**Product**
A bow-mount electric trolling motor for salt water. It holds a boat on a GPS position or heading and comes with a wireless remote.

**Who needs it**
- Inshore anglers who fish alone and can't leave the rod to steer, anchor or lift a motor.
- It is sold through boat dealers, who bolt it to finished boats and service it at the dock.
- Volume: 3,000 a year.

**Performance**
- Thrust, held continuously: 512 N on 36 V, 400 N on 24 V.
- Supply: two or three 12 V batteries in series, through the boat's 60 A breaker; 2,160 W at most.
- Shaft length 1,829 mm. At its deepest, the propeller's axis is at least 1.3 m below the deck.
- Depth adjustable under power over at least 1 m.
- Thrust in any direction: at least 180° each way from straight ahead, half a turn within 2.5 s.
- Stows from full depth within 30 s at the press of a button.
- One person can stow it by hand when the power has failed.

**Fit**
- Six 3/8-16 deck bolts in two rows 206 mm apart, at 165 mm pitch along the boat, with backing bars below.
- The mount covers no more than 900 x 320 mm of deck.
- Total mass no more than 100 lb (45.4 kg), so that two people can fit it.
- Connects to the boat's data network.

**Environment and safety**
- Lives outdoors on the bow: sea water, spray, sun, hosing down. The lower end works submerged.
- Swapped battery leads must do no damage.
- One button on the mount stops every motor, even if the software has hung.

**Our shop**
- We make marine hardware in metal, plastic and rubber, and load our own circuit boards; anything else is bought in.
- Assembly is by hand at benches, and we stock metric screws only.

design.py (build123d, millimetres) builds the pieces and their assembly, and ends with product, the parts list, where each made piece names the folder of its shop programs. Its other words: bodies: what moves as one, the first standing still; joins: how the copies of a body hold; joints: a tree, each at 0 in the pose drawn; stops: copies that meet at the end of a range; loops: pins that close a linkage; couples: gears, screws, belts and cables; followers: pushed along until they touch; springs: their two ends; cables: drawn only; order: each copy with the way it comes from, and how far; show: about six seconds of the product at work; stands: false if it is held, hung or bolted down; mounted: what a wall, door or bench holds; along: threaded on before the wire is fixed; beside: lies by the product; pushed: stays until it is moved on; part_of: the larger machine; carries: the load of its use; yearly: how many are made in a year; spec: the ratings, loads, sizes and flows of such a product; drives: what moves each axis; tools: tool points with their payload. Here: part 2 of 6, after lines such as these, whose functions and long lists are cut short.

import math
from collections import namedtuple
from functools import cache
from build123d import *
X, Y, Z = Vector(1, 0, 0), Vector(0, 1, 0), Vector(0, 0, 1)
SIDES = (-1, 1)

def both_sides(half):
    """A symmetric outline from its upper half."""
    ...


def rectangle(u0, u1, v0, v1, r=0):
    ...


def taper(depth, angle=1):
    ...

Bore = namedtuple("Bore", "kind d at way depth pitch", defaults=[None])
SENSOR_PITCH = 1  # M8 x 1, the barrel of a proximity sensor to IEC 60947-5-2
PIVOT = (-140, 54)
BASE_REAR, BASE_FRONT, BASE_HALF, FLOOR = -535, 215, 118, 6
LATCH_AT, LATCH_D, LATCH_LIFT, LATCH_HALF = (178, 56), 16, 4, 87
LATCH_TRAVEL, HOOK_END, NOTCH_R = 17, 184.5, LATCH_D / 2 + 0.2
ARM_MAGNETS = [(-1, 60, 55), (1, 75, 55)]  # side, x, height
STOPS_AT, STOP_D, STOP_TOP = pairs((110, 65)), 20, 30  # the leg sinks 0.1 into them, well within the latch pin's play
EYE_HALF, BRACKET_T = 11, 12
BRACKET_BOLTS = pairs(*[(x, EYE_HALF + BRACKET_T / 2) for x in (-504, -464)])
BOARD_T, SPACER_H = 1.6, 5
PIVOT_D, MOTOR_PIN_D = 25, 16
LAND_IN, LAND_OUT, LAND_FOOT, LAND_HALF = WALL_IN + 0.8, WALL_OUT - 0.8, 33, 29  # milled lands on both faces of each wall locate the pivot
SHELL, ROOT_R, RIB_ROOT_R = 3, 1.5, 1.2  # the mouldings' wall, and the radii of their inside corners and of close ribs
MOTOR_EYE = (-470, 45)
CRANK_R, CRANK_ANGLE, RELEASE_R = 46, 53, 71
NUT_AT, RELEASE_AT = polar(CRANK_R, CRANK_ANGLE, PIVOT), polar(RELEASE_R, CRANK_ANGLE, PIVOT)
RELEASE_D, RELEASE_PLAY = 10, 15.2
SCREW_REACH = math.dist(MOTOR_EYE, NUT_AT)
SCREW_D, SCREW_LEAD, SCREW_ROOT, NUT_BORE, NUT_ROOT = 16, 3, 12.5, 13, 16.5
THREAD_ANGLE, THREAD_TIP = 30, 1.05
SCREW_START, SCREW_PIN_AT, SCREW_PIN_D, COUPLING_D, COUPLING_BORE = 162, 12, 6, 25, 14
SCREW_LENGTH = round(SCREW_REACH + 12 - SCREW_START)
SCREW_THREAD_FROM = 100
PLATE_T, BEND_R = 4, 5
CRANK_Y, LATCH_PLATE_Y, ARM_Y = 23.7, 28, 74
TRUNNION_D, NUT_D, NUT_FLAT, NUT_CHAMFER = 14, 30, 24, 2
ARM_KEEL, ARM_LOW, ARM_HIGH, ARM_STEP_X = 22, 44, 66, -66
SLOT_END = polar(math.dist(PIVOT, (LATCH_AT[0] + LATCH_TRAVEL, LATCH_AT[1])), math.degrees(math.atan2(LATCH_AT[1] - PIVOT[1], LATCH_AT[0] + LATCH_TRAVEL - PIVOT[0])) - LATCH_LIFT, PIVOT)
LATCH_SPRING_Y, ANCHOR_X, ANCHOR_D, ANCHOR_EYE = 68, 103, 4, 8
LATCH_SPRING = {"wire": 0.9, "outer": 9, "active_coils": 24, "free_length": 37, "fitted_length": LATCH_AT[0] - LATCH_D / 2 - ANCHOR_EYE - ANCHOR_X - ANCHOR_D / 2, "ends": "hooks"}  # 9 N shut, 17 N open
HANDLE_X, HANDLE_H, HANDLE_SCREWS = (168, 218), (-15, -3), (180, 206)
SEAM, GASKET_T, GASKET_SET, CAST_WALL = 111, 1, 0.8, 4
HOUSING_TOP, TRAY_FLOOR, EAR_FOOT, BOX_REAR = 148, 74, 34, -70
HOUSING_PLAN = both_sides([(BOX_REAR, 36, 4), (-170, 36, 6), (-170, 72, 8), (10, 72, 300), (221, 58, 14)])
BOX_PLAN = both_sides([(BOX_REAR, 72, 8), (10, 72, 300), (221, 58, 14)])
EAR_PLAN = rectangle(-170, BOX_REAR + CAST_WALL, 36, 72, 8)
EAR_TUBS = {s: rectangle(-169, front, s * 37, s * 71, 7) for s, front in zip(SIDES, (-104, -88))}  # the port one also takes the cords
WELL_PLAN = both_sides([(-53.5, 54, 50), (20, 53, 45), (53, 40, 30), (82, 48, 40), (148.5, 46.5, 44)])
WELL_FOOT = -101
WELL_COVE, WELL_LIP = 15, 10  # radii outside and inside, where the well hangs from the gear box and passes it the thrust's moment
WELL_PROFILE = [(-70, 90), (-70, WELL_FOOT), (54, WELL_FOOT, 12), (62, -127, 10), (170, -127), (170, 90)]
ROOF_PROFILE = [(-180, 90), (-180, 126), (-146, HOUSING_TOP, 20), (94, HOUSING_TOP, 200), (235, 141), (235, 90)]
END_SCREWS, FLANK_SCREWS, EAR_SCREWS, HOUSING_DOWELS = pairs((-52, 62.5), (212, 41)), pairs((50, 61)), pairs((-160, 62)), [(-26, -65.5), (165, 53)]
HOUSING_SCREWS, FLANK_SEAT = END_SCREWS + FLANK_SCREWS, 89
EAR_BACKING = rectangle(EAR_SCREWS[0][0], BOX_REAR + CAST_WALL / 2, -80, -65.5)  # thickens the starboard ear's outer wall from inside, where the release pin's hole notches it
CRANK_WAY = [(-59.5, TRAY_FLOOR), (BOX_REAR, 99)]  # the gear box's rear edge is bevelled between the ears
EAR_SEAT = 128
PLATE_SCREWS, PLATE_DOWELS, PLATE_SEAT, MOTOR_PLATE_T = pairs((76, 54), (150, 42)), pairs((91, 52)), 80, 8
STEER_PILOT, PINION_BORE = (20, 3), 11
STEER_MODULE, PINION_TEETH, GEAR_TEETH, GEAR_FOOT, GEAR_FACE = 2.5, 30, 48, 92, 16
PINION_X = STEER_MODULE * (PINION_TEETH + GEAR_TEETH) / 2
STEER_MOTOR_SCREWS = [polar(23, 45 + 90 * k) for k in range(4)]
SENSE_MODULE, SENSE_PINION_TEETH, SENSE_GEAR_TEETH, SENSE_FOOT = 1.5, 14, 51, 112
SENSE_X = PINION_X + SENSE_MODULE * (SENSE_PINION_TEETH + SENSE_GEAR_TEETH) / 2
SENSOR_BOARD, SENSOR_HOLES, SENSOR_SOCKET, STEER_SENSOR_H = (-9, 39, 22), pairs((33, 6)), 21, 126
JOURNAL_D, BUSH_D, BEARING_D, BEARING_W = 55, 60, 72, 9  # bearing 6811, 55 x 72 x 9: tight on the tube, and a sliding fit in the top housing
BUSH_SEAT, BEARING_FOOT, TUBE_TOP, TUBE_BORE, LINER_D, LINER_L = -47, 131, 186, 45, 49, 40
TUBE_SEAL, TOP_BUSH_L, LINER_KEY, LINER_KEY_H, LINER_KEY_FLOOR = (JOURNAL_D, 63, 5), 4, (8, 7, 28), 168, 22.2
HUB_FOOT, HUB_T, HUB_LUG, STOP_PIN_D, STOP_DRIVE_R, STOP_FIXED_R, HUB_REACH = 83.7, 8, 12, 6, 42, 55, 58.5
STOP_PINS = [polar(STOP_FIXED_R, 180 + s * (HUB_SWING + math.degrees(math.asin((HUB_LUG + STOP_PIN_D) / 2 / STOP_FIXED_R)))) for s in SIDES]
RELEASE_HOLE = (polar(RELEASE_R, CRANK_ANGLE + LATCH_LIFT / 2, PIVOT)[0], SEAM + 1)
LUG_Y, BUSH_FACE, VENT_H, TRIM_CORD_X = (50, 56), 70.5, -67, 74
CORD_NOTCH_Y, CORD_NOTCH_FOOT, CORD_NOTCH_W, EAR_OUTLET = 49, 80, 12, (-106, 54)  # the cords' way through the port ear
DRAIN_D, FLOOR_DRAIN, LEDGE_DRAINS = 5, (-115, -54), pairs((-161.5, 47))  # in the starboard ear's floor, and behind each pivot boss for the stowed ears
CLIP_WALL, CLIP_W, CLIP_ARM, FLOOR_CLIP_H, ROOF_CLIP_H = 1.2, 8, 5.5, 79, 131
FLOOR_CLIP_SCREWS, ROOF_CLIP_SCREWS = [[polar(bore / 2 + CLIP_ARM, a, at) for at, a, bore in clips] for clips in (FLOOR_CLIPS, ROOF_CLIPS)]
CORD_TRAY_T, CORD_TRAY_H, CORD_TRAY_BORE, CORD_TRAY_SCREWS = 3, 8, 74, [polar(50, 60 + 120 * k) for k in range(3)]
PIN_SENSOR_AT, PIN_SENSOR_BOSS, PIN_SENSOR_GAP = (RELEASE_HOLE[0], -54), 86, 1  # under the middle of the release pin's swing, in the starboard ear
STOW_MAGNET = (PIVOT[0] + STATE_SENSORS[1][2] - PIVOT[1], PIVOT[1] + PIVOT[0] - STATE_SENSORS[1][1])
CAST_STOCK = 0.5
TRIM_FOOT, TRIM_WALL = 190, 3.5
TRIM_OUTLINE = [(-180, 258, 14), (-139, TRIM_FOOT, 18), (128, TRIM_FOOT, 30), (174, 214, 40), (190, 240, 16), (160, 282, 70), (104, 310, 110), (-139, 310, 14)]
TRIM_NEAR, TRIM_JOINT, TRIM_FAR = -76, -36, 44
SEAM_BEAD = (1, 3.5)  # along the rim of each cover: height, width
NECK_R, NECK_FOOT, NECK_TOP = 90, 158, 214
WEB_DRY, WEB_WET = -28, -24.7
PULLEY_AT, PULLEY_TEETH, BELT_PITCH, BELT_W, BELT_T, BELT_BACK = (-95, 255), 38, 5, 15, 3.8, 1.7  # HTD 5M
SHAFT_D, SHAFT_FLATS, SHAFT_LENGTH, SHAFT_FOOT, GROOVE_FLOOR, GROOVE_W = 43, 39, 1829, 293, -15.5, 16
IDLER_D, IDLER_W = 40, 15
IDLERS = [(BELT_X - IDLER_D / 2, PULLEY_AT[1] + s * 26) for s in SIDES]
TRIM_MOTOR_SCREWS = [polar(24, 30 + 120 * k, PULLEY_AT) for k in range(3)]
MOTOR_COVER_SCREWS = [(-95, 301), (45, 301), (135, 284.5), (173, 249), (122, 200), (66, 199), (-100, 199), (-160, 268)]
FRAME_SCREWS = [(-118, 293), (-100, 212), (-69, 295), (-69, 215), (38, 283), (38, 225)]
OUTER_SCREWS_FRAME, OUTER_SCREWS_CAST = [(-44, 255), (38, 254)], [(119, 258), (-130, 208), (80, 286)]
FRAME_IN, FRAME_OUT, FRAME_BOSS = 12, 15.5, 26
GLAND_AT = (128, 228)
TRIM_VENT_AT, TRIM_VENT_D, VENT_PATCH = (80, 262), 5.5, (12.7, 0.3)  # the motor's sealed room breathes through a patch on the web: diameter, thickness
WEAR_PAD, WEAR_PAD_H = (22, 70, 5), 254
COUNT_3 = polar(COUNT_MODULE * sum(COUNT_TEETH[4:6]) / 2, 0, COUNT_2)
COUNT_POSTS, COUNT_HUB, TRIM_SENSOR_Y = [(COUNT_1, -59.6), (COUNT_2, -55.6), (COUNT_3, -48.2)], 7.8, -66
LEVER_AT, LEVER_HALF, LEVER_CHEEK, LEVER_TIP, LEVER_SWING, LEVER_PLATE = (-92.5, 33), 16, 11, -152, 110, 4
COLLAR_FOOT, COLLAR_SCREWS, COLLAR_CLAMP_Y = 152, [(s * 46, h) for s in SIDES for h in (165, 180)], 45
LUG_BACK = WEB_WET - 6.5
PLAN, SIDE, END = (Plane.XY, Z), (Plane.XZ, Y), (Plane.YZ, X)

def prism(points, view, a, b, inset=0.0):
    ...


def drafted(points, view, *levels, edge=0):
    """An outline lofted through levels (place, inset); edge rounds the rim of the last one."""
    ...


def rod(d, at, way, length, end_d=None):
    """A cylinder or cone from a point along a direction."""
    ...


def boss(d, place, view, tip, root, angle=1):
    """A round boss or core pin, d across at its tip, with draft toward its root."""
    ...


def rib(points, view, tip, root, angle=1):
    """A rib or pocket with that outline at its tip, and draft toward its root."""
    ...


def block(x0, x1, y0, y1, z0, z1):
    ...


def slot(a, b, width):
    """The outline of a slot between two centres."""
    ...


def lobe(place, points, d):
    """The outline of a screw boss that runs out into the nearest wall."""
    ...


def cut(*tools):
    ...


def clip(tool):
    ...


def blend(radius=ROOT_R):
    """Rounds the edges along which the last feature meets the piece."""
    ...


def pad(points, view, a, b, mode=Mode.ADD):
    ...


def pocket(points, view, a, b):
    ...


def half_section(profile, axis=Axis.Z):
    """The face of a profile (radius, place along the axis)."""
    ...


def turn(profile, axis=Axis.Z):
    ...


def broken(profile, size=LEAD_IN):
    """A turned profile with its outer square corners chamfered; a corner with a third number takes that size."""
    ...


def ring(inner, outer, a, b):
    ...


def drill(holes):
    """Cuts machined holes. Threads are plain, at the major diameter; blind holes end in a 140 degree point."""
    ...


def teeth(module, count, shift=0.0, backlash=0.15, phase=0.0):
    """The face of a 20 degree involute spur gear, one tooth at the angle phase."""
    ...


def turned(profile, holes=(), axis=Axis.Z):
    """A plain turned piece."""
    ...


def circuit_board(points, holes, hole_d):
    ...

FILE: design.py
# ================================================================ Tilt drive and latch
def bend(centre, start, view, a, b):
    """A right-angled bend of plate about centre, from the angle start."""
    with BuildPart() as corner:
        with BuildSketch(view[0].shift_origin(view[0].origin).offset(a * view[0].z_dir.dot(view[1]))):
            with Locations(centre):
                Circle(BEND_R + PLATE_T)
                Circle(BEND_R, mode=Mode.SUBTRACT)
                Rectangle(20, 20, rotation=start, align=(Align.MIN, Align.MIN), mode=Mode.INTERSECT)
        extrude(amount=b - a, dir=view[1])
    return corner.part


BRACKET_OUTLINE = [(-516, FLOOR, 1), (-410, FLOOR, 1), (-410, 14, 3), (-453, 20, 4), (-453, 62, 16), (-484, 62, 16), (-516, 24, 6)]  # its toe reaches under the motor
BRACKET_HOLES = [Bore("ream", MOTOR_PIN_D, (*MOTOR_EYE, 0), Z, BRACKET_T), *[Bore("blind tap", 6, (x, FLOOR, BRACKET_T / 2), Y, 12) for x, y in BRACKET_BOLTS if y > 0]]


def make_motor_bracket():
    with BuildPart() as bracket:
        pad(BRACKET_OUTLINE, PLAN, 0, BRACKET_T)
        drill(BRACKET_HOLES)
    return bracket.part


def headed_pin(d, grip, head_d, groove_d, clip_t, seat=None):
    """A pin with a head below z = 0 and the groove of a clip at the end of its grip; seat: the diameter and length of a press fit under the head."""
    r, end = d / 2, grip + clip_t + 0.05
    neck = [(seat[0] / 2, 0), (seat[0] / 2, seat[1]), (r, seat[1] + 1)] if seat else [(r, 0)]
    return broken([(0, -3), (head_d / 2, -3), (head_d / 2, 0, 0), *neck, (r, grip, 0), (groove_d / 2, grip), (groove_d / 2, end), (r, end, 0), (r, end + 3), (0, end + 3)])


PIVOT_GRIP, MOTOR_PIN_GRIP = 2 * LAND_OUT + 0.6, 2 * (EYE_HALF + BRACKET_T) + 0.3
PIVOT_CLIP, MOTOR_CLIP = (23.9, 30, 1.2), (12, 23, 1.3)  # circlip DIN 471 and E-clip DIN 6799: groove, outside, thickness
PIVOT_PIN = headed_pin(PIVOT_D - 0.06, PIVOT_GRIP, 28, *PIVOT_CLIP[::2], seat=(PIVOT_D + 0.06, 6))  # tight in one wall, so that only bushes turn on it
MOTOR_PIN = headed_pin(MOTOR_PIN_D - 0.06, MOTOR_PIN_GRIP, 20, *MOTOR_CLIP[::2])
PIVOT_SEAT, PIVOT_FLANGE_D, PIVOT_FLANGE_Y = 29, 34, LAND_IN - 0.5
PIVOT_BUSH_L = PIVOT_FLANGE_Y - 0.3 - LATCH_PLATE_Y  # it runs on through the latch plate, which turns on it
PIVOT_BUSH = broken([(PIVOT_D / 2 + 0.04, 0), (PIVOT_FLANGE_D / 2, 0), (PIVOT_FLANGE_D / 2, PIVOT_FLANGE_Y - BUSH_FACE, 0), (PIVOT_SEAT / 2 + 0.03, PIVOT_FLANGE_Y - BUSH_FACE),
                     (PIVOT_SEAT / 2 + 0.03, PIVOT_BUSH_L), (PIVOT_D / 2 + 0.04, PIVOT_BUSH_L)])
LATCH_CLIP_Y, LATCH_GROOVE = LUG_Y[1] + 0.7, (14.4, 1.1)  # a crescent ring's groove: diameter, width
LATCH_PIN_HALF = [(LATCH_D / 2, LATCH_CLIP_Y, 0), (LATCH_GROOVE[0] / 2, LATCH_CLIP_Y), (LATCH_GROOVE[0] / 2, LATCH_CLIP_Y + LATCH_GROOVE[1]), (LATCH_D / 2, LATCH_CLIP_Y + LATCH_GROOVE[1], 0),
                  (LATCH_D / 2, LATCH_HALF, 1), (0, LATCH_HALF)]
LATCH_PIN = broken([*[(p[0], -p[1], *p[2:]) for p in reversed(LATCH_PIN_HALF)], *LATCH_PIN_HALF])
LATCH_PIN_HOLES = [Bore("tap", 4, (-LATCH_D / 2, 0, s * LATCH_SPRING_Y), X, LATCH_D) for s in SIDES]
TILT_SCREW = broken([(0, 0), (COUPLING_D / 2, 0), (COUPLING_D / 2, 28), (SCREW_D / 2, 32), (SCREW_D / 2, SCREW_THREAD_FROM - 8, 0), (6, SCREW_THREAD_FROM - 8), (6, SCREW_THREAD_FROM - 2),
                     (SCREW_D / 2, SCREW_THREAD_FROM), (SCREW_D / 2, SCREW_LENGTH, 2), (0, SCREW_LENGTH)])
TILT_SCREW_HOLES = [Bore("blind ream", COUPLING_BORE, (0, 0, 0), Z, 21), Bore("ream", SCREW_PIN_D, (0, -COUPLING_D / 2, SCREW_PIN_AT), Y, COUPLING_D)]
NUT_HALF = [(NUT_D / 2, CRANK_Y - 0.2), (TRUNNION_D / 2 - 0.05, CRANK_Y - 0.2), (TRUNNION_D / 2 - 0.05, CRANK_Y + PLATE_T - 0.2), (0, CRANK_Y + PLATE_T - 0.2)]
TILT_NUT = broken([*[(r, -a) for r, a in reversed(NUT_HALF)], *NUT_HALF])


def make_pivot_pin():
    return turned(PIVOT_PIN)


def make_motor_pin():
    return turned(MOTOR_PIN)


def make_pivot_bush():
    return turned(PIVOT_BUSH)


def make_latch_pin():
    return turned(LATCH_PIN, LATCH_PIN_HOLES)


def coil_spring(spring):
    return turned(ring(spring["outer"] - 2 * spring["wire"], spring["outer"], 0, spring["fitted_length"]))


def make_latch_spring():
    return coil_spring(LATCH_SPRING)


def thread_grooves(root_d, crest_d, first, turns):
    """Turns of a right-handed trapezoidal groove along z; the first starts on the +x side at the height first."""
    mouth = crest_d / 2 + math.copysign(0.2, crest_d - root_d)
    flare = THREAD_TIP / 2 + taper(mouth - root_d / 2, THREAD_ANGLE / 2)
    section = half_section([(root_d / 2, -THREAD_TIP / 2), (mouth, -flare), (mouth, flare), (root_d / 2, THREAD_TIP / 2)])
    groove = Solid.sweep(section, Wire([Edge.make_helix(SCREW_LEAD, SCREW_LEAD, root_d / 2)]), is_frenet=True)
    return [groove.moved(Location(Z * (first + k * SCREW_LEAD))) for k in range(turns)]


FIRST_GROOVE = SCREW_THREAD_FROM - 5.5
NUT_GROOVE = (FIRST_GROOVE + SCREW_START - SCREW_REACH + SCREW_LEAD / 2) % SCREW_LEAD  # from the nut's middle, so that its groove faces the screw's crest


def make_tilt_screw():
    with BuildPart() as lead_screw:
        turn(TILT_SCREW)
        for groove in thread_grooves(SCREW_ROOT, SCREW_D, FIRST_GROOVE, math.ceil((SCREW_LENGTH - FIRST_GROOVE) / SCREW_LEAD) + 1):
            cut(groove)
        drill(TILT_SCREW_HOLES)
    return lead_screw.part


def make_tilt_nut():
    """Its thread runs along z, its trunnions along y."""
    turns = NUT_FLAT // SCREW_LEAD + 2
    with BuildPart() as nut:
        add(turned(TILT_NUT).rotate(Axis.X, 90))
        clip(block(-20, 20, -40, 40, -NUT_FLAT / 2, NUT_FLAT / 2))
        cut(rod(NUT_BORE, (0, 0, -NUT_FLAT), Z, 2 * NUT_FLAT))
        for groove in thread_grooves(NUT_ROOT, NUT_BORE, NUT_GROOVE - NUT_FLAT / 2 - 2 * SCREW_LEAD, turns + 1):
            cut(groove)
        drill([Bore("sink", NUT_BORE + 2 * NUT_CHAMFER, (0, 0, s * NUT_FLAT / 2), -s * Z, NUT_CHAMFER) for s in SIDES])
    return nut.part


CRANK_TIP = RELEASE_R + 9  # with the release pin out, it swings 2 clear of the gear box
CRANK_OUTLINE = both_sides([(-22, 22, 20), (CRANK_R + 4, 18, 30), (CRANK_TIP, 11, 9)])
CRANK_BUSH = (PIVOT_D + 0.02, 28.04, PLATE_T - 0.1, 35, 1.5)  # bore, outside, length, flange
CRANK_BORE = Bore("bore", 28, (0, 0, PLATE_T), -Z, PLATE_T)
CRANK_HOLES = [Bore(kind, d, (x, 0, PLATE_T), -Z, PLATE_T) for kind, d, x in (("ream", TRUNNION_D, CRANK_R), ("drill", RELEASE_D + 0.1, RELEASE_R))]
CRANK_TIE_AT = (24, 0)
CRANK_HOLES += [Bore(kind, d, (*CRANK_TIE_AT, PLATE_T), -Z, PLATE_T) for kind, d in (("drill", 4.5), ("sink", 9))]
CRANK_TIE = broken([(0, -CRANK_Y), (4, -CRANK_Y), (4, CRANK_Y), (0, CRANK_Y)])
CRANK_TIE_HOLES = [Bore("blind tap", 4, (0, 0, s * CRANK_Y), -s * Z, 10) for s in SIDES]


def make_crank_tie():
    return turned(CRANK_TIE, CRANK_TIE_HOLES)


def make_crank_plate():
    with BuildPart() as plate:
        pad(CRANK_OUTLINE, PLAN, 0, PLATE_T)
        drill([CRANK_BORE, *CRANK_HOLES])
    return plate.part


ARM_OUTER_X, ARM_INNER_X = ARM_STEP_X + PLATE_T + BEND_R, ARM_STEP_X - BEND_R
ARM_OUTLINE = [(ARM_OUTER_X, ARM_KEEL), (-36, ARM_KEEL, 20), (20, ARM_LOW, 30), (146, ARM_LOW, 12), (163, -17, 6), (222, -17, 6), (218, 56, 24), (198, 76, 18), (152, ARM_HIGH, 20), (ARM_OUTER_X, ARM_HIGH)]
LATCH_PLATE = [(ARM_INNER_X, ARM_KEEL), (ARM_INNER_X, ARM_HIGH), (-94, ARM_HIGH, 6), (-82, 118, 10), (-101, 126, 10), (-173, 58, 21), (-152, 29, 21), (-92, ARM_KEEL, 20)]
# A cam slot: the arm draws the latch pin out as it lifts, and drives it home as it falls, so that the arm's sensor tells where the pin is.
ARM_WINDOW = slot(LATCH_AT, SLOT_END, LATCH_D + 0.4)
ARM_HOLES = [(6.1, (x, h)) for _, x, h in ARM_MAGNETS]
ARM_SCREW_HOLES = [Bore(kind, d, (x, ARM_Y + PLATE_T, sum(HANDLE_H) / 2), -Y, PLATE_T) for x in HANDLE_SCREWS for kind, d in (("drill", 4.5), ("sink", 9))]
LATCH_PLATE_HOLES = [(PIVOT_SEAT + 0.35, PIVOT), (RELEASE_D + 0.25, RELEASE_AT)]


def make_latch_arm(starboard=False):
    """One side of the latch bracket: a centre plate in the fork, stepped out to an arm whose slot moves the latch pin."""
    with BuildPart() as arm:
        pad(ARM_OUTLINE, SIDE, ARM_Y, ARM_Y + PLATE_T)
        pad(LATCH_PLATE, SIDE, LATCH_PLATE_Y, LATCH_PLATE_Y + PLATE_T)
        pad(rectangle(ARM_STEP_X, ARM_STEP_X + PLATE_T, LATCH_PLATE_Y + PLATE_T + BEND_R, ARM_Y - BEND_R), PLAN, ARM_KEEL, ARM_HIGH)
        add(bend((ARM_OUTER_X, ARM_Y - BEND_R), 90, PLAN, ARM_KEEL, ARM_HIGH))
        add(bend((ARM_INNER_X, LATCH_PLATE_Y + PLATE_T + BEND_R), 270, PLAN, ARM_KEEL, ARM_HIGH))
        pocket(ARM_WINDOW, SIDE, ARM_Y - 1, ARM_Y + 5)
        cut(*[rod(d, (x, 0, h), Y, 90) for d, (x, h) in ARM_HOLES + LATCH_PLATE_HOLES])
        drill(ARM_SCREW_HOLES)
        if starboard:
            mirror(about=Plane.XZ, mode=Mode.REPLACE)
    return arm.part


def make_starboard_latch_arm():
    return make_latch_arm(starboard=True)


HANDLE_SECTION = (HANDLE_X[1] - HANDLE_X[0], HANDLE_H[1] - HANDLE_H[0], 3)
HANDLE_HOLES = [Bore("blind tap", 4, (x - sum(HANDLE_X) / 2, s * ARM_Y, 0), -s * Y, 10) for x in HANDLE_SCREWS for s in SIDES]


def make_latch_handle():
    with BuildPart() as handle:
        with BuildSketch(Plane.XZ):
            RectangleRounded(*HANDLE_SECTION)
        extrude(amount=ARM_Y, both=True)
        drill(HANDLE_HOLES)
    return handle.part


# ================================================================ Steering
def well(inset):
    with BuildPart() as tub:
        add(drafted(WELL_PLAN, PLAN, (TRAY_FLOOR + 2 + inset, inset), (-130, inset + taper(TRAY_FLOOR + 132 + inset))))
        clip(prism(WELL_PROFILE, SIDE, -70, 70, inset))
        fillet([e for e in tub.edges() if e.bounding_box().max.Z < WELL_FOOT + 8 and abs(e.bounding_box().size.X) + abs(e.bounding_box().size.Z) > 0.5], 7 - inset)
    return tub.part


def ear(points, side):
    return [(u, side * v, r) for u, v, r in points]


@cache
def bottom_room(inset):
    """The gear box with its well, and the two pockets of the ears."""
    top, floor = SEAM + 3, TRAY_FLOOR + inset
    with BuildPart() as room:
        add(drafted(BOX_PLAN, PLAN, (top, inset), (floor, inset + taper(top - floor))), )
        add(well(inset))
        blend(WELL_LIP)
        for s in SIDES:
            add(drafted(rectangle(-170, BOX_REAR + inset - 0.4 * (CAST_WALL - inset), s * 36, s * 72, 8), PLAN, (top, inset), (floor, inset + taper(top - floor))))
            add(drafted(EAR_TUBS[s], PLAN, (floor + 1, inset), (EAR_FOOT + inset, inset + taper(TRAY_FLOOR - EAR_FOOT))))
    return room.part


def release_way():
    """The release pin's lost motion: a hole that the two housings share. It ends within the port ear, whose outer wall stays whole"""
    x, h = RELEASE_HOLE
    return rod(RELEASE_PLAY, (x, -80, h), Y, 130)


def ear_corners(reach):
    """The outer rear corners of the ears, as far as reach past their screws."""
    return [ear(rectangle(-190, x + reach, abs(y) - reach, 90, reach - 0.5), math.copysign(1, y)) for x, y in EAR_SCREWS]


def ear_cores(grow=0):
    """Hollows under the ear screws' posts, and behind and under the pivot's bosses"""
    cores = []
    for (x, y), s in zip(EAR_SCREWS, SIDES):
        feet = [rib(rectangle(PIVOT[0] + u0 - grow / 2, PIVOT[0] + u1 + grow / 2, s * 43, s * 64, 1.5), PLAN, EAR_FOOT + 5.5 + grow / 2, EAR_FOOT - 1) for u0, u1 in ((-22, -11), (11, 15.5))]
        behind = rib(slot((x - 1.5, y), (x - 1.5, s * 45), 6 + grow), PLAN, PIVOT[1] + grow, EAR_FOOT - 1)
        cores += [boss(6.5 + grow, (x - 1.5, y), PLAN, SEAM - 27 + grow, EAR_FOOT - 1) + behind + feet[0], feet[1]]
    return cores


LATCH_GUIDE, PIVOT_PAD = slot(LATCH_AT, (LATCH_AT[0] + LATCH_TRAVEL, LATCH_AT[1]), LATCH_D + 0.6), PIVOT_FLANGE_D + 1
STOP_RIB_Y = (57.5, 62.5)
PIVOT_BOSS, PIVOT_CORE = PIVOT_SEAT + 8, PIVOT_SEAT - 2.4  # a boss across each ear carries its bush from wall to wall


def pivot_saddle(side):
    """The boss, which runs on down to the ear's floor and back to its rear wall."""
    x, h = PIVOT
    r, foot, rear = PIVOT_BOSS / 2, EAR_FOOT - 2, x - PIVOT_BOSS
    return prism([(rear, foot), (x + r + 0.6, foot), (x + r, h + r, r - 0.2), (x - r + 1, h + r, r - 5), (x - r + 0.6, h + CAST_WALL), (rear, h + CAST_WALL)], SIDE, side * 30, side * 80)


def pivot_core(side):
    return boss(PIVOT_CORE, PIVOT, SIDE, side * 37, side * BUSH_FACE)


CORD_NOTCH = [(CORD_NOTCH_Y - CORD_NOTCH_W / 2, CORD_NOTCH_FOOT, 5), (CORD_NOTCH_Y + CORD_NOTCH_W / 2, CORD_NOTCH_FOOT, 5), (CORD_NOTCH_Y + CORD_NOTCH_W / 2 + 0.7, SEAM + 5), (CORD_NOTCH_Y - CORD_NOTCH_W / 2 - 0.7, SEAM + 5)]


def crank_way(grow=0):
    """What the crank plates sweep between the ears when the leg is stowed by hand."""
    (x0, h0), (x1, h1) = CRANK_WAY
    bevel = prism([(2 * x0 - x1, 2 * h0 - h1), (2 * x1 - x0, 2 * h1 - h0), (-120, 2 * h1 - h0), (-120, 2 * h0 - h1)], SIDE, -60, 60, -grow)
    return bevel & drafted(rectangle(-110, -50, -36.4, 36.4), PLAN, (SEAM, 0.6 - grow), (TRAY_FLOOR - 3, -0.45 - grow))


def flank_pockets(grow=0):
    """The screws in the flanks lie in pockets that open outward and down."""
    return [rib(slot((x, y), (x, 1.4 * y), 11.5 + 2 * grow), PLAN, FLANK_SEAT + grow, TRAY_FLOOR - 1 + grow, 1.5) for x, y in FLANK_SCREWS]


@cache
def steering_bottom_casting():
    top = SEAM + CAST_STOCK
    with BuildPart() as casting:
        add(drafted(HOUSING_PLAN, PLAN, (top, 0), (TRAY_FLOOR, taper(top - TRAY_FLOOR))))
        add(well(0))
        blend(WELL_COVE)
        for s in SIDES:
            add(drafted(EAR_TUBS[s], PLAN, (TRAY_FLOOR + 1, 0), (EAR_FOOT, taper(TRAY_FLOOR - EAR_FOOT)), edge=4))
        cut(bottom_room(CAST_WALL))
        add(boss(BUSH_D + 10, (0, 0), PLAN, BUSH_SEAT, WELL_FOOT + 2))
        posts = [lobe(at, HOUSING_PLAN, d) for d, places in ((13, HOUSING_SCREWS), (8, HOUSING_DOWELS)) for at in places] + ear_corners(7) + [EAR_BACKING]
        add([rib(post, PLAN, top, EAR_FOOT, 0.8) & bottom_room(CAST_WALL / 2) for post in posts])
        add([backing & bottom_room(CAST_WALL / 2) for backing in (*flank_pockets(3), crank_way(3), *map(pivot_saddle, SIDES))])
        cut(*flank_pockets(), crank_way(), prism(CORD_NOTCH, END, BOX_REAR - 2, BOX_REAR + CAST_WALL + 2))
        add(boss(12.5, PIN_SENSOR_AT, PLAN, PIN_SENSOR_BOSS, TRAY_FLOOR + 2))
        well_mouth = drafted(WELL_PLAN, PLAN, (90, CAST_WALL - 0.5), (60, CAST_WALL))
        for at in PLATE_SCREWS + PLATE_DOWELS + STOP_PINS:
            add([(boss(11, at, PLAN, PLATE_SEAT, 64) & bottom_room(CAST_WALL / 2)) - well_mouth, boss(11, at, PLAN, 64, TRAY_FLOOR + 2) - bottom_room(CAST_WALL / 2)])
        add([boss(13, at, PLAN, FLOOR_CLIP_H, TRAY_FLOOR + 2) & bottom_room(CAST_WALL / 2) for at in FLOOR_CLIP_SCREWS] + [boss(8, at, PLAN, 66, TRAY_FLOOR + 2) for at in FLOOR_CLIP_SCREWS])
        for s in SIDES:
            add(rib(rectangle(163, 212, s * LUG_Y[0], s * LUG_Y[1], 2), PLAN, 38, TRAY_FLOOR + 1, 0.6))  # guides the latch pin
            add(rib(rectangle(97, 123, s * STOP_RIB_Y[0], s * STOP_RIB_Y[1], 2), PLAN, STOP_TOP, TRAY_FLOOR + 1, 0.6))  # stands on the deploy stop
        cut(boss(BUSH_D - 2, (0, 0), PLAN, BUSH_SEAT + 1, WELL_FOOT - 1, 0.6))
        cut(*[boss(5, at, PLAN, seat + 7, top + 1) for seat, places in ((TRAY_FLOOR, END_SCREWS), (FLANK_SEAT, FLANK_SCREWS)) for at in places])
        cut(*[boss(5.4, at, PLAN, SEAM - 21, top + 1) for at in EAR_SCREWS], *ear_cores())
        cut(*[boss(3.6, at, PLAN, PLATE_SEAT - 11, PLATE_SEAT + 1) for at in PLATE_SCREWS + PLATE_DOWELS + STOP_PINS], boss(5.4, PIN_SENSOR_AT, PLAN, TRAY_FLOOR + 4, PIN_SENSOR_BOSS + 1))
        cut(release_way())
        for s in SIDES:
            add(boss(PIVOT_PAD, PIVOT, SIDE, s * BUSH_FACE, s * (BUSH_FACE - 2)))
            cut(boss(PIVOT_PAD, PIVOT, SIDE, s * BUSH_FACE, s * 80), pivot_core(s), rib(LATCH_GUIDE, SIDE, s * (LUG_Y[0] - 1), s * 80, 0.6))
    return casting.part


BOX_RIM, SEAL_SEAT = SEAM - GASKET_SET, WELL_FOOT + TUBE_SEAL[2] + 0.5
BOTTOM_HOLES = [
    *[Bore("drill", 6.6, (x, y, BOX_RIM), -Z, BOX_RIM - seat) for seat, places in ((TRAY_FLOOR, END_SCREWS), (FLANK_SEAT, FLANK_SCREWS)) for x, y in places],
    *[Bore("blind tap", 8, (x, y, SEAM), -Z, 18) for x, y in EAR_SCREWS],
    *[Bore("blind ream", 5, (x, y, BOX_RIM), -Z, 9) for x, y in HOUSING_DOWELS],
    *[Bore("blind tap", 5, (x, y, PLATE_SEAT), -Z, 9) for x, y in PLATE_SCREWS],
    *[Bore("blind ream", d, (x, y, PLATE_SEAT), -Z, 9) for d, places in ((STOP_PIN_D, STOP_PINS), (5, PLATE_DOWELS)) for x, y in places],
    Bore("tap", 8, (*PIN_SENSOR_AT, PIN_SENSOR_BOSS), -Z, PIN_SENSOR_BOSS - TRAY_FLOOR, SENSOR_PITCH),
    Bore("seat", BUSH_D, (0, 0, WELL_FOOT), Z, BUSH_SEAT - WELL_FOOT + 1), Bore("seat", TUBE_SEAL[1], (0, 0, WELL_FOOT), Z, SEAL_SEAT - WELL_FOOT)]
PIVOT_BORE = Bore("bore", PIVOT_SEAT, (PIVOT[0], -BUSH_FACE, PIVOT[1]), Y, 2 * BUSH_FACE)
BOTTOM_JIG_HOLES = [
    Bore("tap", 12, (-52, 0, VENT_H), X, 7),
    *[Bore("blind tap", 3, (x, y, FLOOR_CLIP_H), -Z, 8) for x, y in FLOOR_CLIP_SCREWS],
    Bore("drill", 22, (*EAR_OUTLET, EAR_FOOT), Z, CAST_WALL + 1),  # the cords leave the ear here
    Bore("drill", DRAIN_D, (*FLOOR_DRAIN, EAR_FOOT), Z, CAST_WALL), *[Bore("drill", DRAIN_D, (x, y, PIVOT[1]), Z, CAST_WALL) for x, y in LEDGE_DRAINS],
    *[Bore("tap", ANCHOR_D, (ANCHOR_X, s * (STOP_RIB_Y[1] + 0.2), LATCH_AT[1]), -s * Y, STOP_RIB_Y[1] - STOP_RIB_Y[0] + 0.4) for s in SIDES]]


def make_steering_bottom():
    with BuildPart() as housing:
        add(steering_bottom_casting())
        cut(block(-200, 250, -90, 90, SEAM, SEAM + 5), block(BOX_REAR - 2, 250, -90, 90, BOX_RIM, SEAM + 5))
        drill([*BOTTOM_HOLES, PIVOT_BORE, *BOTTOM_JIG_HOLES])
    return housing.part

@cache
def top_skin(inset, rooms=False):
    """The top housing's outside moved inward by inset; rooms parts the gear box from the ears."""
    foot = SEAM - CAST_STOCK - bool(inset)
    levels = [(foot, inset), (139 - 0.4 * inset, inset + 0.6), (HOUSING_TOP + 1 - inset, 7 + 0.5 * inset)]
    plans = [BOX_PLAN, *[ear(EAR_PLAN, s) for s in SIDES]] if rooms else [HOUSING_PLAN]
    with BuildPart() as skin:
        add([drafted(plan, PLAN, *levels) for plan in plans])
        clip(prism(ROOF_PROFILE, SIDE, -80, 80, inset))
    return skin.part


STEER_SENSOR_SCREWS = [(SENSE_X + u, v) for u, v in SENSOR_HOLES]
BEARING_TOP, THREAD_RECESS = BEARING_FOOT + BEARING_W, 8


@cache
def steering_top_casting():
    foot = SEAM - CAST_STOCK
    with BuildPart() as casting:
        add(top_skin(0))
        cut(top_skin(CAST_WALL, rooms=True))
        lobes = [lobe(at, HOUSING_PLAN, d) for d, places in ((11, HOUSING_SCREWS), (9, HOUSING_DOWELS)) for at in places] + ear_corners(10)
        add([rib(points, PLAN, foot, HOUSING_TOP + 1, 0.7) & top_skin(0.8) for points in lobes])
        posts = [(BEARING_D + 10, (0, 0), BEARING_FOOT), *[(8, at, STEER_SENSOR_H + BOARD_T) for at in STEER_SENSOR_SCREWS], *[(9, at, HOUSING_TOP - 13) for at in CORD_TRAY_SCREWS],
                 *[(7, at, ROOF_CLIP_H) for at in ROOF_CLIP_SCREWS]]
        add([boss(d, at, PLAN, tip, HOUSING_TOP + 1) & top_skin(0.8) for d, at, tip in posts])
        clip(block(-200, 250, -90, 90, foot, 160))
        cut(boss(BEARING_D - 1.4, (0, 0), PLAN, BEARING_TOP - CAST_STOCK, BEARING_FOOT - 1), boss(BUSH_D - 1.4, (0, 0), PLAN, HOUSING_TOP + 1, BEARING_FOOT))
        cut(*[rib(points, PLAN, EAR_SEAT, 160) for points in ear_corners(7.2)], *[boss(7.4, at, PLAN, EAR_SEAT + 1, foot - 1, 1.5) for at in EAR_SCREWS])
        cut(*[boss(3.8, at, PLAN, HOUSING_TOP - 8, foot - 1, 0.8) & top_skin(CAST_WALL + 0.5) for at in HOUSING_SCREWS])
        cut(*[boss(6.6, at, PLAN, SEAM + THREAD_RECESS, foot - 1, 2) for at in HOUSING_SCREWS])
        cut(release_way())
    return casting.part


TOP_HOLES = [
    *[Bore("blind tap", 6, (x, y, SEAM + THREAD_RECESS), Z, 12) for x, y in HOUSING_SCREWS],
    *[Bore("drill", 9, (x, y, SEAM), Z, EAR_SEAT - SEAM) for x, y in EAR_SCREWS],
    *[Bore("blind ream", 5, (x, y, SEAM), Z, 9) for x, y in HOUSING_DOWELS],
    *[Bore("blind tap", 3, (x, y, STEER_SENSOR_H + BOARD_T), Z, 8) for x, y in STEER_SENSOR_SCREWS],
    *[Bore("blind tap", 3, (x, y, ROOF_CLIP_H), Z, 8) for x, y in ROOF_CLIP_SCREWS],
    Bore("seat", BEARING_D, (0, 0, BEARING_FOOT), Z, BEARING_W), Bore("seat", BUSH_D, (0, 0, BEARING_TOP), Z, HOUSING_TOP - BEARING_TOP + 1),
    Bore("drill", 12, (TRIM_CORD_X, 0, HOUSING_TOP - CAST_WALL), Z, CAST_WALL)]
TOP_JIG_HOLES = [Bore("drill", 6.1, (STOW_MAGNET[0], -72, STOW_MAGNET[1]), Y, CAST_WALL + 1), *[Bore("blind tap", 4, (x, y, HOUSING_TOP), -Z, 8) for x, y in CORD_TRAY_SCREWS]]


def make_steering_top():
    with BuildPart() as housing:
        add(steering_top_casting())
        cut(block(-200, 250, -90, 90, SEAM - 5, SEAM))
        drill(TOP_HOLES + TOP_JIG_HOLES)
    return housing.part


CORD_TRAY = [(CORD_TRAY_BORE / 2, 0), (NECK_R, 0), (NECK_R - 0.2, CORD_TRAY_H), (NECK_R - CORD_TRAY_T + 0.3, CORD_TRAY_H), (NECK_R - CORD_TRAY_T, CORD_TRAY_T), (CORD_TRAY_BORE / 2, CORD_TRAY_T)]


def make_cord_tray():
    """Closes the trim housing's neck from below, and carries the loose turns of the trim cord."""
    with BuildPart() as tray:
        turn(CORD_TRAY)
        with Locations(*[(x, y, CORD_TRAY_T) for x, y in CORD_TRAY_SCREWS]):
            CounterSinkHole(2.25, 4.5, counter_sink_angle=90)
        with Locations((TRIM_CORD_X, 0)):
            Hole(7.5)
        with PolarLocations(NECK_R - 7, 3, 90, 270):  # drains
            Hole(2)
    return tray.part


def flat_gasket(points, edge, land, eyes):
    """A gasket along an outline, with eyes (outer, hole, place) round its screws and dowels."""
    with BuildPart() as gasket:
        add(prism(points, PLAN, 0, GASKET_T, edge))
        cut(prism(points, PLAN, -1, 2, edge + land))
        add([rod(d, (*at, 0), Z, GASKET_T) & prism(points, PLAN, 0, GASKET_T, edge + 1) for d, _, at in eyes])
        cut(*[rod(d, (*at, -1), Z, 3) for _, d, at in eyes])
    return gasket.part


def make_steering_gasket():
    return flat_gasket(BOX_PLAN, 0, CAST_WALL + 0.5, [(18, 6.6, at) for at in HOUSING_SCREWS] + [(15, 5.4, at) for at in HOUSING_DOWELS])


MOTOR_PLATE = both_sides([(-30, 61, 5), (-8, 60, 8), (62, 48, 8)])
MOTOR_PLATE_BORES = [Bore(kind, d, (x - PINION_X, y, MOTOR_PLATE_T), -Z, MOTOR_PLATE_T) for kind, d, places in (
    ("ream", STEER_PILOT[0], [(PINION_X, 0)]), ("ream", 5, PLATE_DOWELS), ("tap", 5, [(SENSE_X, 0)]), ("drill", 5.5, PLATE_SCREWS + [(PINION_X + u, v) for u, v in STEER_MOTOR_SCREWS])) for x, y in places]


def make_motor_plate():
    with BuildPart() as plate:
        pad(MOTOR_PLATE, PLAN, 0, MOTOR_PLATE_T)
        drill(MOTOR_PLATE_BORES)
    return plate.part


STEER_BACKLASH = 0.15
PINION_BLANK = broken([(PINION_BORE / 2, 0, 0.3), (STEER_MODULE * (PINION_TEETH + 2) / 2, 0, 0), (STEER_MODULE * (PINION_TEETH + 2) / 2, GEAR_FACE, 0), (PINION_BORE / 2, GEAR_FACE, 0.3)])
GEAR_BLANK = broken([(BUSH_D / 2, 0), (STEER_MODULE * (GEAR_TEETH + 2) / 2, 0, 0), (STEER_MODULE * (GEAR_TEETH + 2) / 2, GEAR_FACE, 0), (BUSH_D / 2, GEAR_FACE)])
PINION_KEYWAY, GEAR_KEYWAY = (4, 7.3), (8, 33.3)  # DIN 6885 keys: width, and depth from the axis
PINION_KEY_FLOOR = 3.1
GEAR_HOLES = [Bore("ream", STOP_PIN_D, (STOP_DRIVE_R, 0, GEAR_FACE), -Z, GEAR_FACE)]


def make_steering_pinion():
    with BuildPart() as pinion:
        extrude(teeth(STEER_MODULE, PINION_TEETH, 0, STEER_BACKLASH), GEAR_FACE, dir=Z)
        clip(turned([(r + (r > 10), a) for r, a in PINION_BLANK]))
        pocket(rectangle(0, PINION_KEYWAY[1], -PINION_KEYWAY[0] / 2, PINION_KEYWAY[0] / 2), PLAN, 0, GEAR_FACE)
    return pinion.part


def make_output_gear():
    with BuildPart() as gear:
        extrude(teeth(STEER_MODULE, GEAR_TEETH, 0, STEER_BACKLASH, 180 / GEAR_TEETH), GEAR_FACE, dir=Z)
        clip(turned([(r + (r > 40), a) for r, a in GEAR_BLANK]))
        pocket(rectangle(0, GEAR_KEYWAY[1], -GEAR_KEYWAY[0] / 2, GEAR_KEYWAY[0] / 2), PLAN, 0, GEAR_FACE)
        drill(GEAR_HOLES)
    return gear.part


GEAR_TOP, RING_T = GEAR_FOOT + GEAR_FACE, 2
GEAR_SEAT_R = BUSH_D / 2 - 0.05
BARB_H, BARB_L, BARB = 34, 4, 0.35  # keeps the lower liner in the tube
OUTPUT_TUBE = broken([  # the lid alone locates it, between the ball bearing and the thrust washer; its lower shoulder stands clear of the bush
    (LINER_D / 2, WELL_FOOT), (JOURNAL_D / 2 - 0.02, WELL_FOOT, 1), (JOURNAL_D / 2 - 0.02, BUSH_SEAT + 3.5), (31, BUSH_SEAT + 3.5), (31, HUB_FOOT - 5), (34.5, HUB_FOOT - 5), (34.5, HUB_FOOT),
    (32, HUB_FOOT), (32, GEAR_FOOT), (GEAR_SEAT_R, GEAR_FOOT), (GEAR_SEAT_R, GEAR_TOP, 0), (28.5, GEAR_TOP), (28.5, GEAR_TOP + RING_T + 0.15), (GEAR_SEAT_R, GEAR_TOP + RING_T + 0.15, 0),
    (GEAR_SEAT_R, BEARING_FOOT), (JOURNAL_D / 2 + 0.005, BEARING_FOOT), (JOURNAL_D / 2 + 0.005, TUBE_TOP, 1), (LINER_D / 2, TUBE_TOP), (LINER_D / 2, TUBE_TOP - LINER_L),
    (TUBE_BORE / 2, TUBE_TOP - LINER_L, 0), (TUBE_BORE / 2, WELL_FOOT + LINER_L, 0), (LINER_D / 2, WELL_FOOT + LINER_L),
    *[(LINER_D / 2 + dr, WELL_FOOT + BARB_H + dh, 0) for dr, dh in ((0, BARB_L + 0.2), (BARB + 0.15, BARB_L + 0.2), (BARB + 0.15, -0.2), (0, -0.2))]])
TUBE_KEY_FLOOR = 26
TUBE_KEYWAY = slot((0, GEAR_FOOT + 4.5), (0, GEAR_TOP - 4.5), GEAR_KEYWAY[0])
LINER_PLAY, LINER_R = 0.3, LINER_D / 2 + 0.04
LINER = broken([((SHAFT_D + LINER_PLAY) / 2, 0), (LINER_R, 0), (LINER_R, BARB_H), (LINER_D / 2 + BARB, BARB_H, 0), (LINER_D / 2 + BARB, BARB_H + 1), (LINER_R, BARB_H + BARB_L), (LINER_R, LINER_L),
                ((SHAFT_D + LINER_PLAY) / 2, LINER_L)])
KEYED_LINER = broken([(SHAFT_D / 2 + 0.7, 0), (LINER_R, 0), (LINER_R, LINER_L), (SHAFT_D / 2 + 0.7, LINER_L), (SHAFT_FLATS / 2, LINER_L - 3), (SHAFT_FLATS / 2, 3)])


def liner_keyway(foot):
    """The outline of the liner's key, in a piece whose zero lies at the height foot."""
    width, _, length = LINER_KEY
    return slot(*[(0, LINER_KEY_H - foot + s * (length - width) / 2) for s in SIDES], width)


def make_output_tube():
    with BuildPart() as tube:
        turn(OUTPUT_TUBE)
        pocket(TUBE_KEYWAY, END, TUBE_KEY_FLOOR, 40)
        pocket(liner_keyway(0), SIDE, -40, -LINER_KEY_FLOOR)
    return tube.part


def make_shaft_liner():
    return turned(LINER)


def keyed_liner_bore():
    with BuildSketch() as section:
        Circle((SHAFT_D + LINER_PLAY) / 2)
        Rectangle(LINER_D, SHAFT_FLATS + LINER_PLAY, mode=Mode.INTERSECT)
    return section.face()


def make_keyed_liner():
    """Passes the steering torque from the tube's key to the shaft's flats."""
    with BuildPart() as liner:
        turn(KEYED_LINER)
        extrude(keyed_liner_bore(), LINER_L, dir=Z, mode=Mode.SUBTRACT)
        pocket(liner_keyway(TUBE_TOP - LINER_L), SIDE, -40, -LINER_KEY_FLOOR)
    return liner.part


def make_stop_hub():
    """Floats on the tube. The gear's pin takes its lug along in the last part of each turn, until the lug meets a fixed pin."""
    with BuildPart() as hub:
        with BuildSketch():
            Circle(38)
            with Locations((15 - HUB_REACH, 0)):
                RectangleRounded(30, HUB_LUG, 1)
            Circle(32.25, mode=Mode.SUBTRACT)
        extrude(amount=HUB_T)
    return hub.part


TIP_D, TIP_FLAT = 8, 3.5  # the shaft ends which carry the counting pinions


def d_bore(length):
    return rod(TIP_D - 0.09, (0, 0, -1), Z, length + 2) & block(-TIP_D, TIP_FLAT, -TIP_D, TIP_D, -1, length + 1)


def make_sensor_pinion():
    with BuildPart() as pinion:
        extrude(teeth(SENSE_MODULE, SENSE_PINION_TEETH, 0.3, 0.25), 5, dir=Z)
        cut(d_bore(5))
    return pinion.part


MAGNET_RING = (3.2, 16, 3)  # diametric magnet over the bolt's head: a hole for the hex key, outside, thickness
SENSE_LEDGE = 7.8
SENSE_HUB = SENSE_FOOT - PLATE_SEAT - MOTOR_PLATE_T
SENSE_BORE = Bore("drill", 6.2, (0, 0, 4), -Z, SENSE_HUB + 4)


def make_sensor_gear():
    with BuildPart() as gear:
        extrude(teeth(SENSE_MODULE, SENSE_GEAR_TEETH, -0.3, 0.25), 4, dir=Z)
        add(boss(11, (0, 0), PLAN, -SENSE_HUB, 0, 0.6))
        turn(ring(13, MAGNET_RING[1] + 4, 4, SENSE_LEDGE))
        turn(ring(MAGNET_RING[1] + 0.1, MAGNET_RING[1] + 4, SENSE_LEDGE, SENSE_LEDGE + MAGNET_RING[2]))
        drill([SENSE_BORE])
    return gear.part


def make_sensor_board():
    return circuit_board(rectangle(SENSOR_BOARD[0], SENSOR_BOARD[1], -SENSOR_BOARD[2] / 2, SENSOR_BOARD[2] / 2, 2), SENSOR_HOLES, 3.2)


# ================================================================ Trim
def neck(inset, face):
    """The round neck; its flat ends have draft toward that face."""
    lean = math.copysign(taper(100), face)
    foot, top = NECK_FOOT - 10 * bool(inset), NECK_TOP - inset
    with BuildPart() as drum:
        add(rod(2 * (NECK_R - inset), (0, 0, foot - 5), Z, top - foot + 10))
        clip(prism([(-100, foot - lean), (100, foot + lean), (100, top - lean), (-100, top + lean)], END, -100, 100))
        fillet(drum.faces().sort_by(Axis.Z)[-1].edges(), 6 - inset)
    return drum.part


def trim_body(inset, face):
    """The housing's body from the middle plane out to one face."""
    start = -math.copysign(bool(inset), face)
    return drafted(TRIM_OUTLINE, SIDE, (start, inset), (face - math.copysign(inset, face), inset + taper(abs(face) - inset)), edge=7 - inset)


def seam_bead(rim, way):
    """The bead on a cover's rim, which runs out into its wall."""
    (height, width), wall = SEAM_BEAD, taper(rim)
    return drafted(TRIM_OUTLINE, SIDE, (rim, wall - height), (rim + way * (width - height), wall - height + taper(width - height)), (rim + way * (width + 0.5), wall + 0.5))


def between(y0, y1):
    return block(-250, 250, y0, y1, 100, 350)


@cache
def trim_skin(inset, face):
    with BuildPart() as skin:
        add(trim_body(inset, face))
        add(neck(inset, face))
    return skin.part


MOTOR_COVER_RIM = TRIM_JOINT - GASKET_SET


@cache
def motor_cover_casting():
    rim = MOTOR_COVER_RIM + CAST_STOCK
    lean = taper(100)
    floor = prism([(rim, TRIM_FOOT + 0.8), (-100, TRIM_FOOT - 0.3), (-100, TRIM_FOOT + TRIM_WALL + lean - 0.2), (rim, TRIM_FOOT + TRIM_WALL + 0.4)], END, -100, 100)
    with BuildPart() as casting:
        add([trim_skin(0, TRIM_NEAR), seam_bead(rim, -1)])
        cut(trim_skin(TRIM_WALL, TRIM_NEAR))
        add(floor & rod(2 * NECK_R - 2, (0, 0, NECK_FOOT), Z, 60))
        add([rib(lobe(at, TRIM_OUTLINE, 9.4), SIDE, rim, -NECK_R, 0.6) & trim_skin(1, TRIM_NEAR) & between(-100, rim) - block(-100, 100, -100, 0, 140, TRIM_FOOT + 2) for at in MOTOR_COVER_SCREWS])
        clip(between(-100, rim))
    return casting.part


MOTOR_COVER_HOLES = [Bore("blind tap", 5, (x, MOTOR_COVER_RIM, h), -Y, 10) for x, h in MOTOR_COVER_SCREWS]


def make_trim_motor_cover():
    with BuildPart() as cover:
        add(motor_cover_casting())
        cut(between(MOTOR_COVER_RIM, 0))
        drill(MOTOR_COVER_HOLES)
    return cover.part


def make_trim_gasket():
    return flat_gasket(TRIM_OUTLINE, taper(TRIM_JOINT), TRIM_WALL + 0.5, [(13, 5.5, at) for at in MOTOR_COVER_SCREWS])


def pad_seat(face, way):
    """The rim that holds a wear pad on a face."""
    w, l, _ = WEAR_PAD
    points = rectangle(-w / 2, w / 2, WEAR_PAD_H - l / 2, WEAR_PAD_H + l / 2, 3)
    return drafted(points, SIDE, (face - way, -2.6), (face + way * 2.5, -2.5)) - drafted(points, SIDE, (face - 2 * way, 0.12), (face + 4 * way, -0.01))


TRIM_SENSOR_SCREWS = [(COUNT_3[0] + u, COUNT_3[1] + v) for u, v in SENSOR_HOLES]
PULLEY_BOSS, IDLER_BOSS, GLAND_FACE = -11, -IDLER_W / 2 - 1.8, WEB_WET + 4
COLLAR_LUGS, LUG_ROOT = [rectangle(s * 34, s * 58, NECK_FOOT + 1, TRIM_FOOT + 2.5, 2) for s in SIDES], -26


def post_cores(grow=0):
    """Hollows in the frame's posts, from the dry side"""
    return [boss(4.4 + grow, at, SIDE, grow / 2 - 9, WEB_DRY - 1, 1.5) for at in FRAME_SCREWS + OUTER_SCREWS_CAST]


def shaft_ways():
    return [rod(SHAFT_D + 2, (0, 0, h), Z, 25) for h in (180, 298)]


@cache
def trim_middle_casting():
    joint = TRIM_JOINT - CAST_STOCK
    with BuildPart() as casting:
        add(trim_skin(0, TRIM_NEAR))
        clip(between(joint, 0))
        cut(drafted(TRIM_OUTLINE, SIDE, (1, TRIM_WALL), (WEB_WET, TRIM_WALL + taper(WEB_WET))))
        cut(drafted(TRIM_OUTLINE, SIDE, (joint - 1, TRIM_WALL + 0.8), (WEB_DRY, TRIM_WALL + 1.1)))
        cut(rod(2 * (NECK_R - TRIM_WALL), (0, 0, 140), Z, 70) - trim_body(0, TRIM_NEAR) - block(-100, 100, -0.001, 100, TRIM_FOOT, 220))
        add(prism([(0, TRIM_FOOT), (joint, TRIM_FOOT - taper(joint)), (joint, TRIM_FOOT + 2), (0, TRIM_FOOT + 2)], END, -100, 100) & rod(2 * NECK_R - 2, (0, 0, NECK_FOOT), Z, 60))
        add([rib(lug, SIDE, tip, LUG_ROOT) for lug in COLLAR_LUGS for tip in (WEB_WET, LUG_BACK)])
        add([rib(lobe(at, TRIM_OUTLINE, 9.4), SIDE, joint, WEB_DRY + 1) & trim_body(1, TRIM_NEAR) for at in MOTOR_COVER_SCREWS])
        wet = [(36, PULLEY_AT, PULLEY_BOSS), (24, GLAND_AT, GLAND_FACE), *[(11, at, IDLER_BOSS) for at in IDLERS], *[(10, at, FRAME_IN) for at in FRAME_SCREWS + OUTER_SCREWS_CAST]]
        dry = [*[(8.5, at, y) for at, y in COUNT_POSTS], *[(7, at, TRIM_SENSOR_Y) for at in TRIM_SENSOR_SCREWS]]
        add([boss(d, at, SIDE, tip, WEB_WET - 1) for d, at, tip in wet] + [boss(d, at, SIDE, tip, WEB_DRY + 1) for d, at, tip in dry])
        add(pad_seat(WEB_WET, 1))
        cut(*post_cores(), *[boss(4.6, at, SIDE, IDLER_BOSS - 11, IDLER_BOSS + 1, 1.5) for at in IDLERS])
        cut(*[boss(4.4, at, SIDE, WEB_DRY + 0.5, joint - 1, 1.5) for at in MOTOR_COVER_SCREWS])
        cut(*shaft_ways())
        cut(boss(24, PULLEY_AT, SIDE, WEB_DRY - 1, PULLEY_BOSS + 1), boss(13, GLAND_AT, SIDE, WEB_DRY - 1, GLAND_FACE + 1))
    return casting.part


SEAL_BORE, INNER_BUSH, OUTER_BUSH = 25.4, (25.4, 28.6, 8), (19.05, 22.2, 9)  # 3/4 x 1 x 1/8 in seal; bushes: bore, outside, length
MIDDLE_HOLES = [
    Bore("seat", INNER_BUSH[1], (PULLEY_AT[0], PULLEY_BOSS, PULLEY_AT[1]), -Y, INNER_BUSH[2] + 0.5), Bore("seat", SEAL_BORE, (PULLEY_AT[0], PULLEY_BOSS - INNER_BUSH[2] - 0.5, PULLEY_AT[1]), -Y, 10),
    Bore("tap", 16, (GLAND_AT[0], GLAND_FACE, GLAND_AT[1]), -Y, GLAND_FACE - WEB_DRY),
    *[Bore("drill", 6.6, (x, WEB_WET, h), -Y, WEB_WET - WEB_DRY) for x, h in TRIM_MOTOR_SCREWS],
    *[Bore("drill", 5.5, (x, WEB_WET, h), -Y, WEB_WET - TRIM_JOINT) for x, h in MOTOR_COVER_SCREWS],
    Bore("drill", TRIM_VENT_D, (TRIM_VENT_AT[0], WEB_WET, TRIM_VENT_AT[1]), -Y, WEB_WET - WEB_DRY),
    *[Bore("drill", 6.6, (x, WEB_WET, h), -Y, WEB_WET - LUG_BACK) for x, h in COLLAR_SCREWS],
    *[Bore("blind ream", 6, (x, IDLER_BOSS, h), -Y, 12) for x, h in IDLERS],
    *[Bore("blind tap", 5, (x, FRAME_IN, h), -Y, 14) for x, h in FRAME_SCREWS],
    *[Bore("blind", 3.7, (x, FRAME_IN, h), -Y, 16) for x, h in OUTER_SCREWS_CAST],
    *[Bore("blind tap", 4, (x, y, h), Y, 8) for (x, h), y in COUNT_POSTS],
    *[Bore("blind tap", 3, (x, TRIM_SENSOR_Y, h), Y, 8) for x, h in TRIM_SENSOR_SCREWS]]


def make_trim_middle():
    with BuildPart() as housing:
        add(trim_middle_casting())
        cut(drafted(TRIM_OUTLINE, SIDE, (TRIM_JOINT - 2, -3), (TRIM_JOINT, -3)) - block(-80, 60, -50, 0, 215, 292), block(-100, 100, TRIM_JOINT - 2, TRIM_JOINT, 140, 200))
        drill(MIDDLE_HOLES)
    return housing.part


OUTER_WELLS = [(at, FRAME_BOSS) for at in OUTER_SCREWS_FRAME] + [(at, FRAME_IN) for at in OUTER_SCREWS_CAST]
LEVER_WINDOW = rectangle(LEVER_TIP - 16, LEVER_AT[0] + 18, PULLEY_AT[1] - LEVER_HALF - 1, PULLEY_AT[1] + LEVER_HALF + 1, 3)  # with room for a finger under the tip


def make_trim_outer_cover():
    with BuildPart() as cover:
        add([trim_skin(0, TRIM_FAR), seam_bead(0, 1)])
        cut(trim_skin(SHELL, TRIM_FAR))
        clip(between(0, 100))
        add([boss(14, at, SIDE, y, TRIM_FAR - 1) for at, y in OUTER_WELLS])
        blend()
        cut(*[boss(9.2, at, SIDE, y + SHELL, TRIM_FAR + 1) for at, y in OUTER_WELLS], *[rod(4.6, (x, y - 1, h), Y, 6) for (x, h), y in OUTER_WELLS])
        pocket(LEVER_WINDOW, SIDE, TRIM_FAR - 5, TRIM_FAR + 1)
        cut(shaft_ways()[1])
    return cover.part
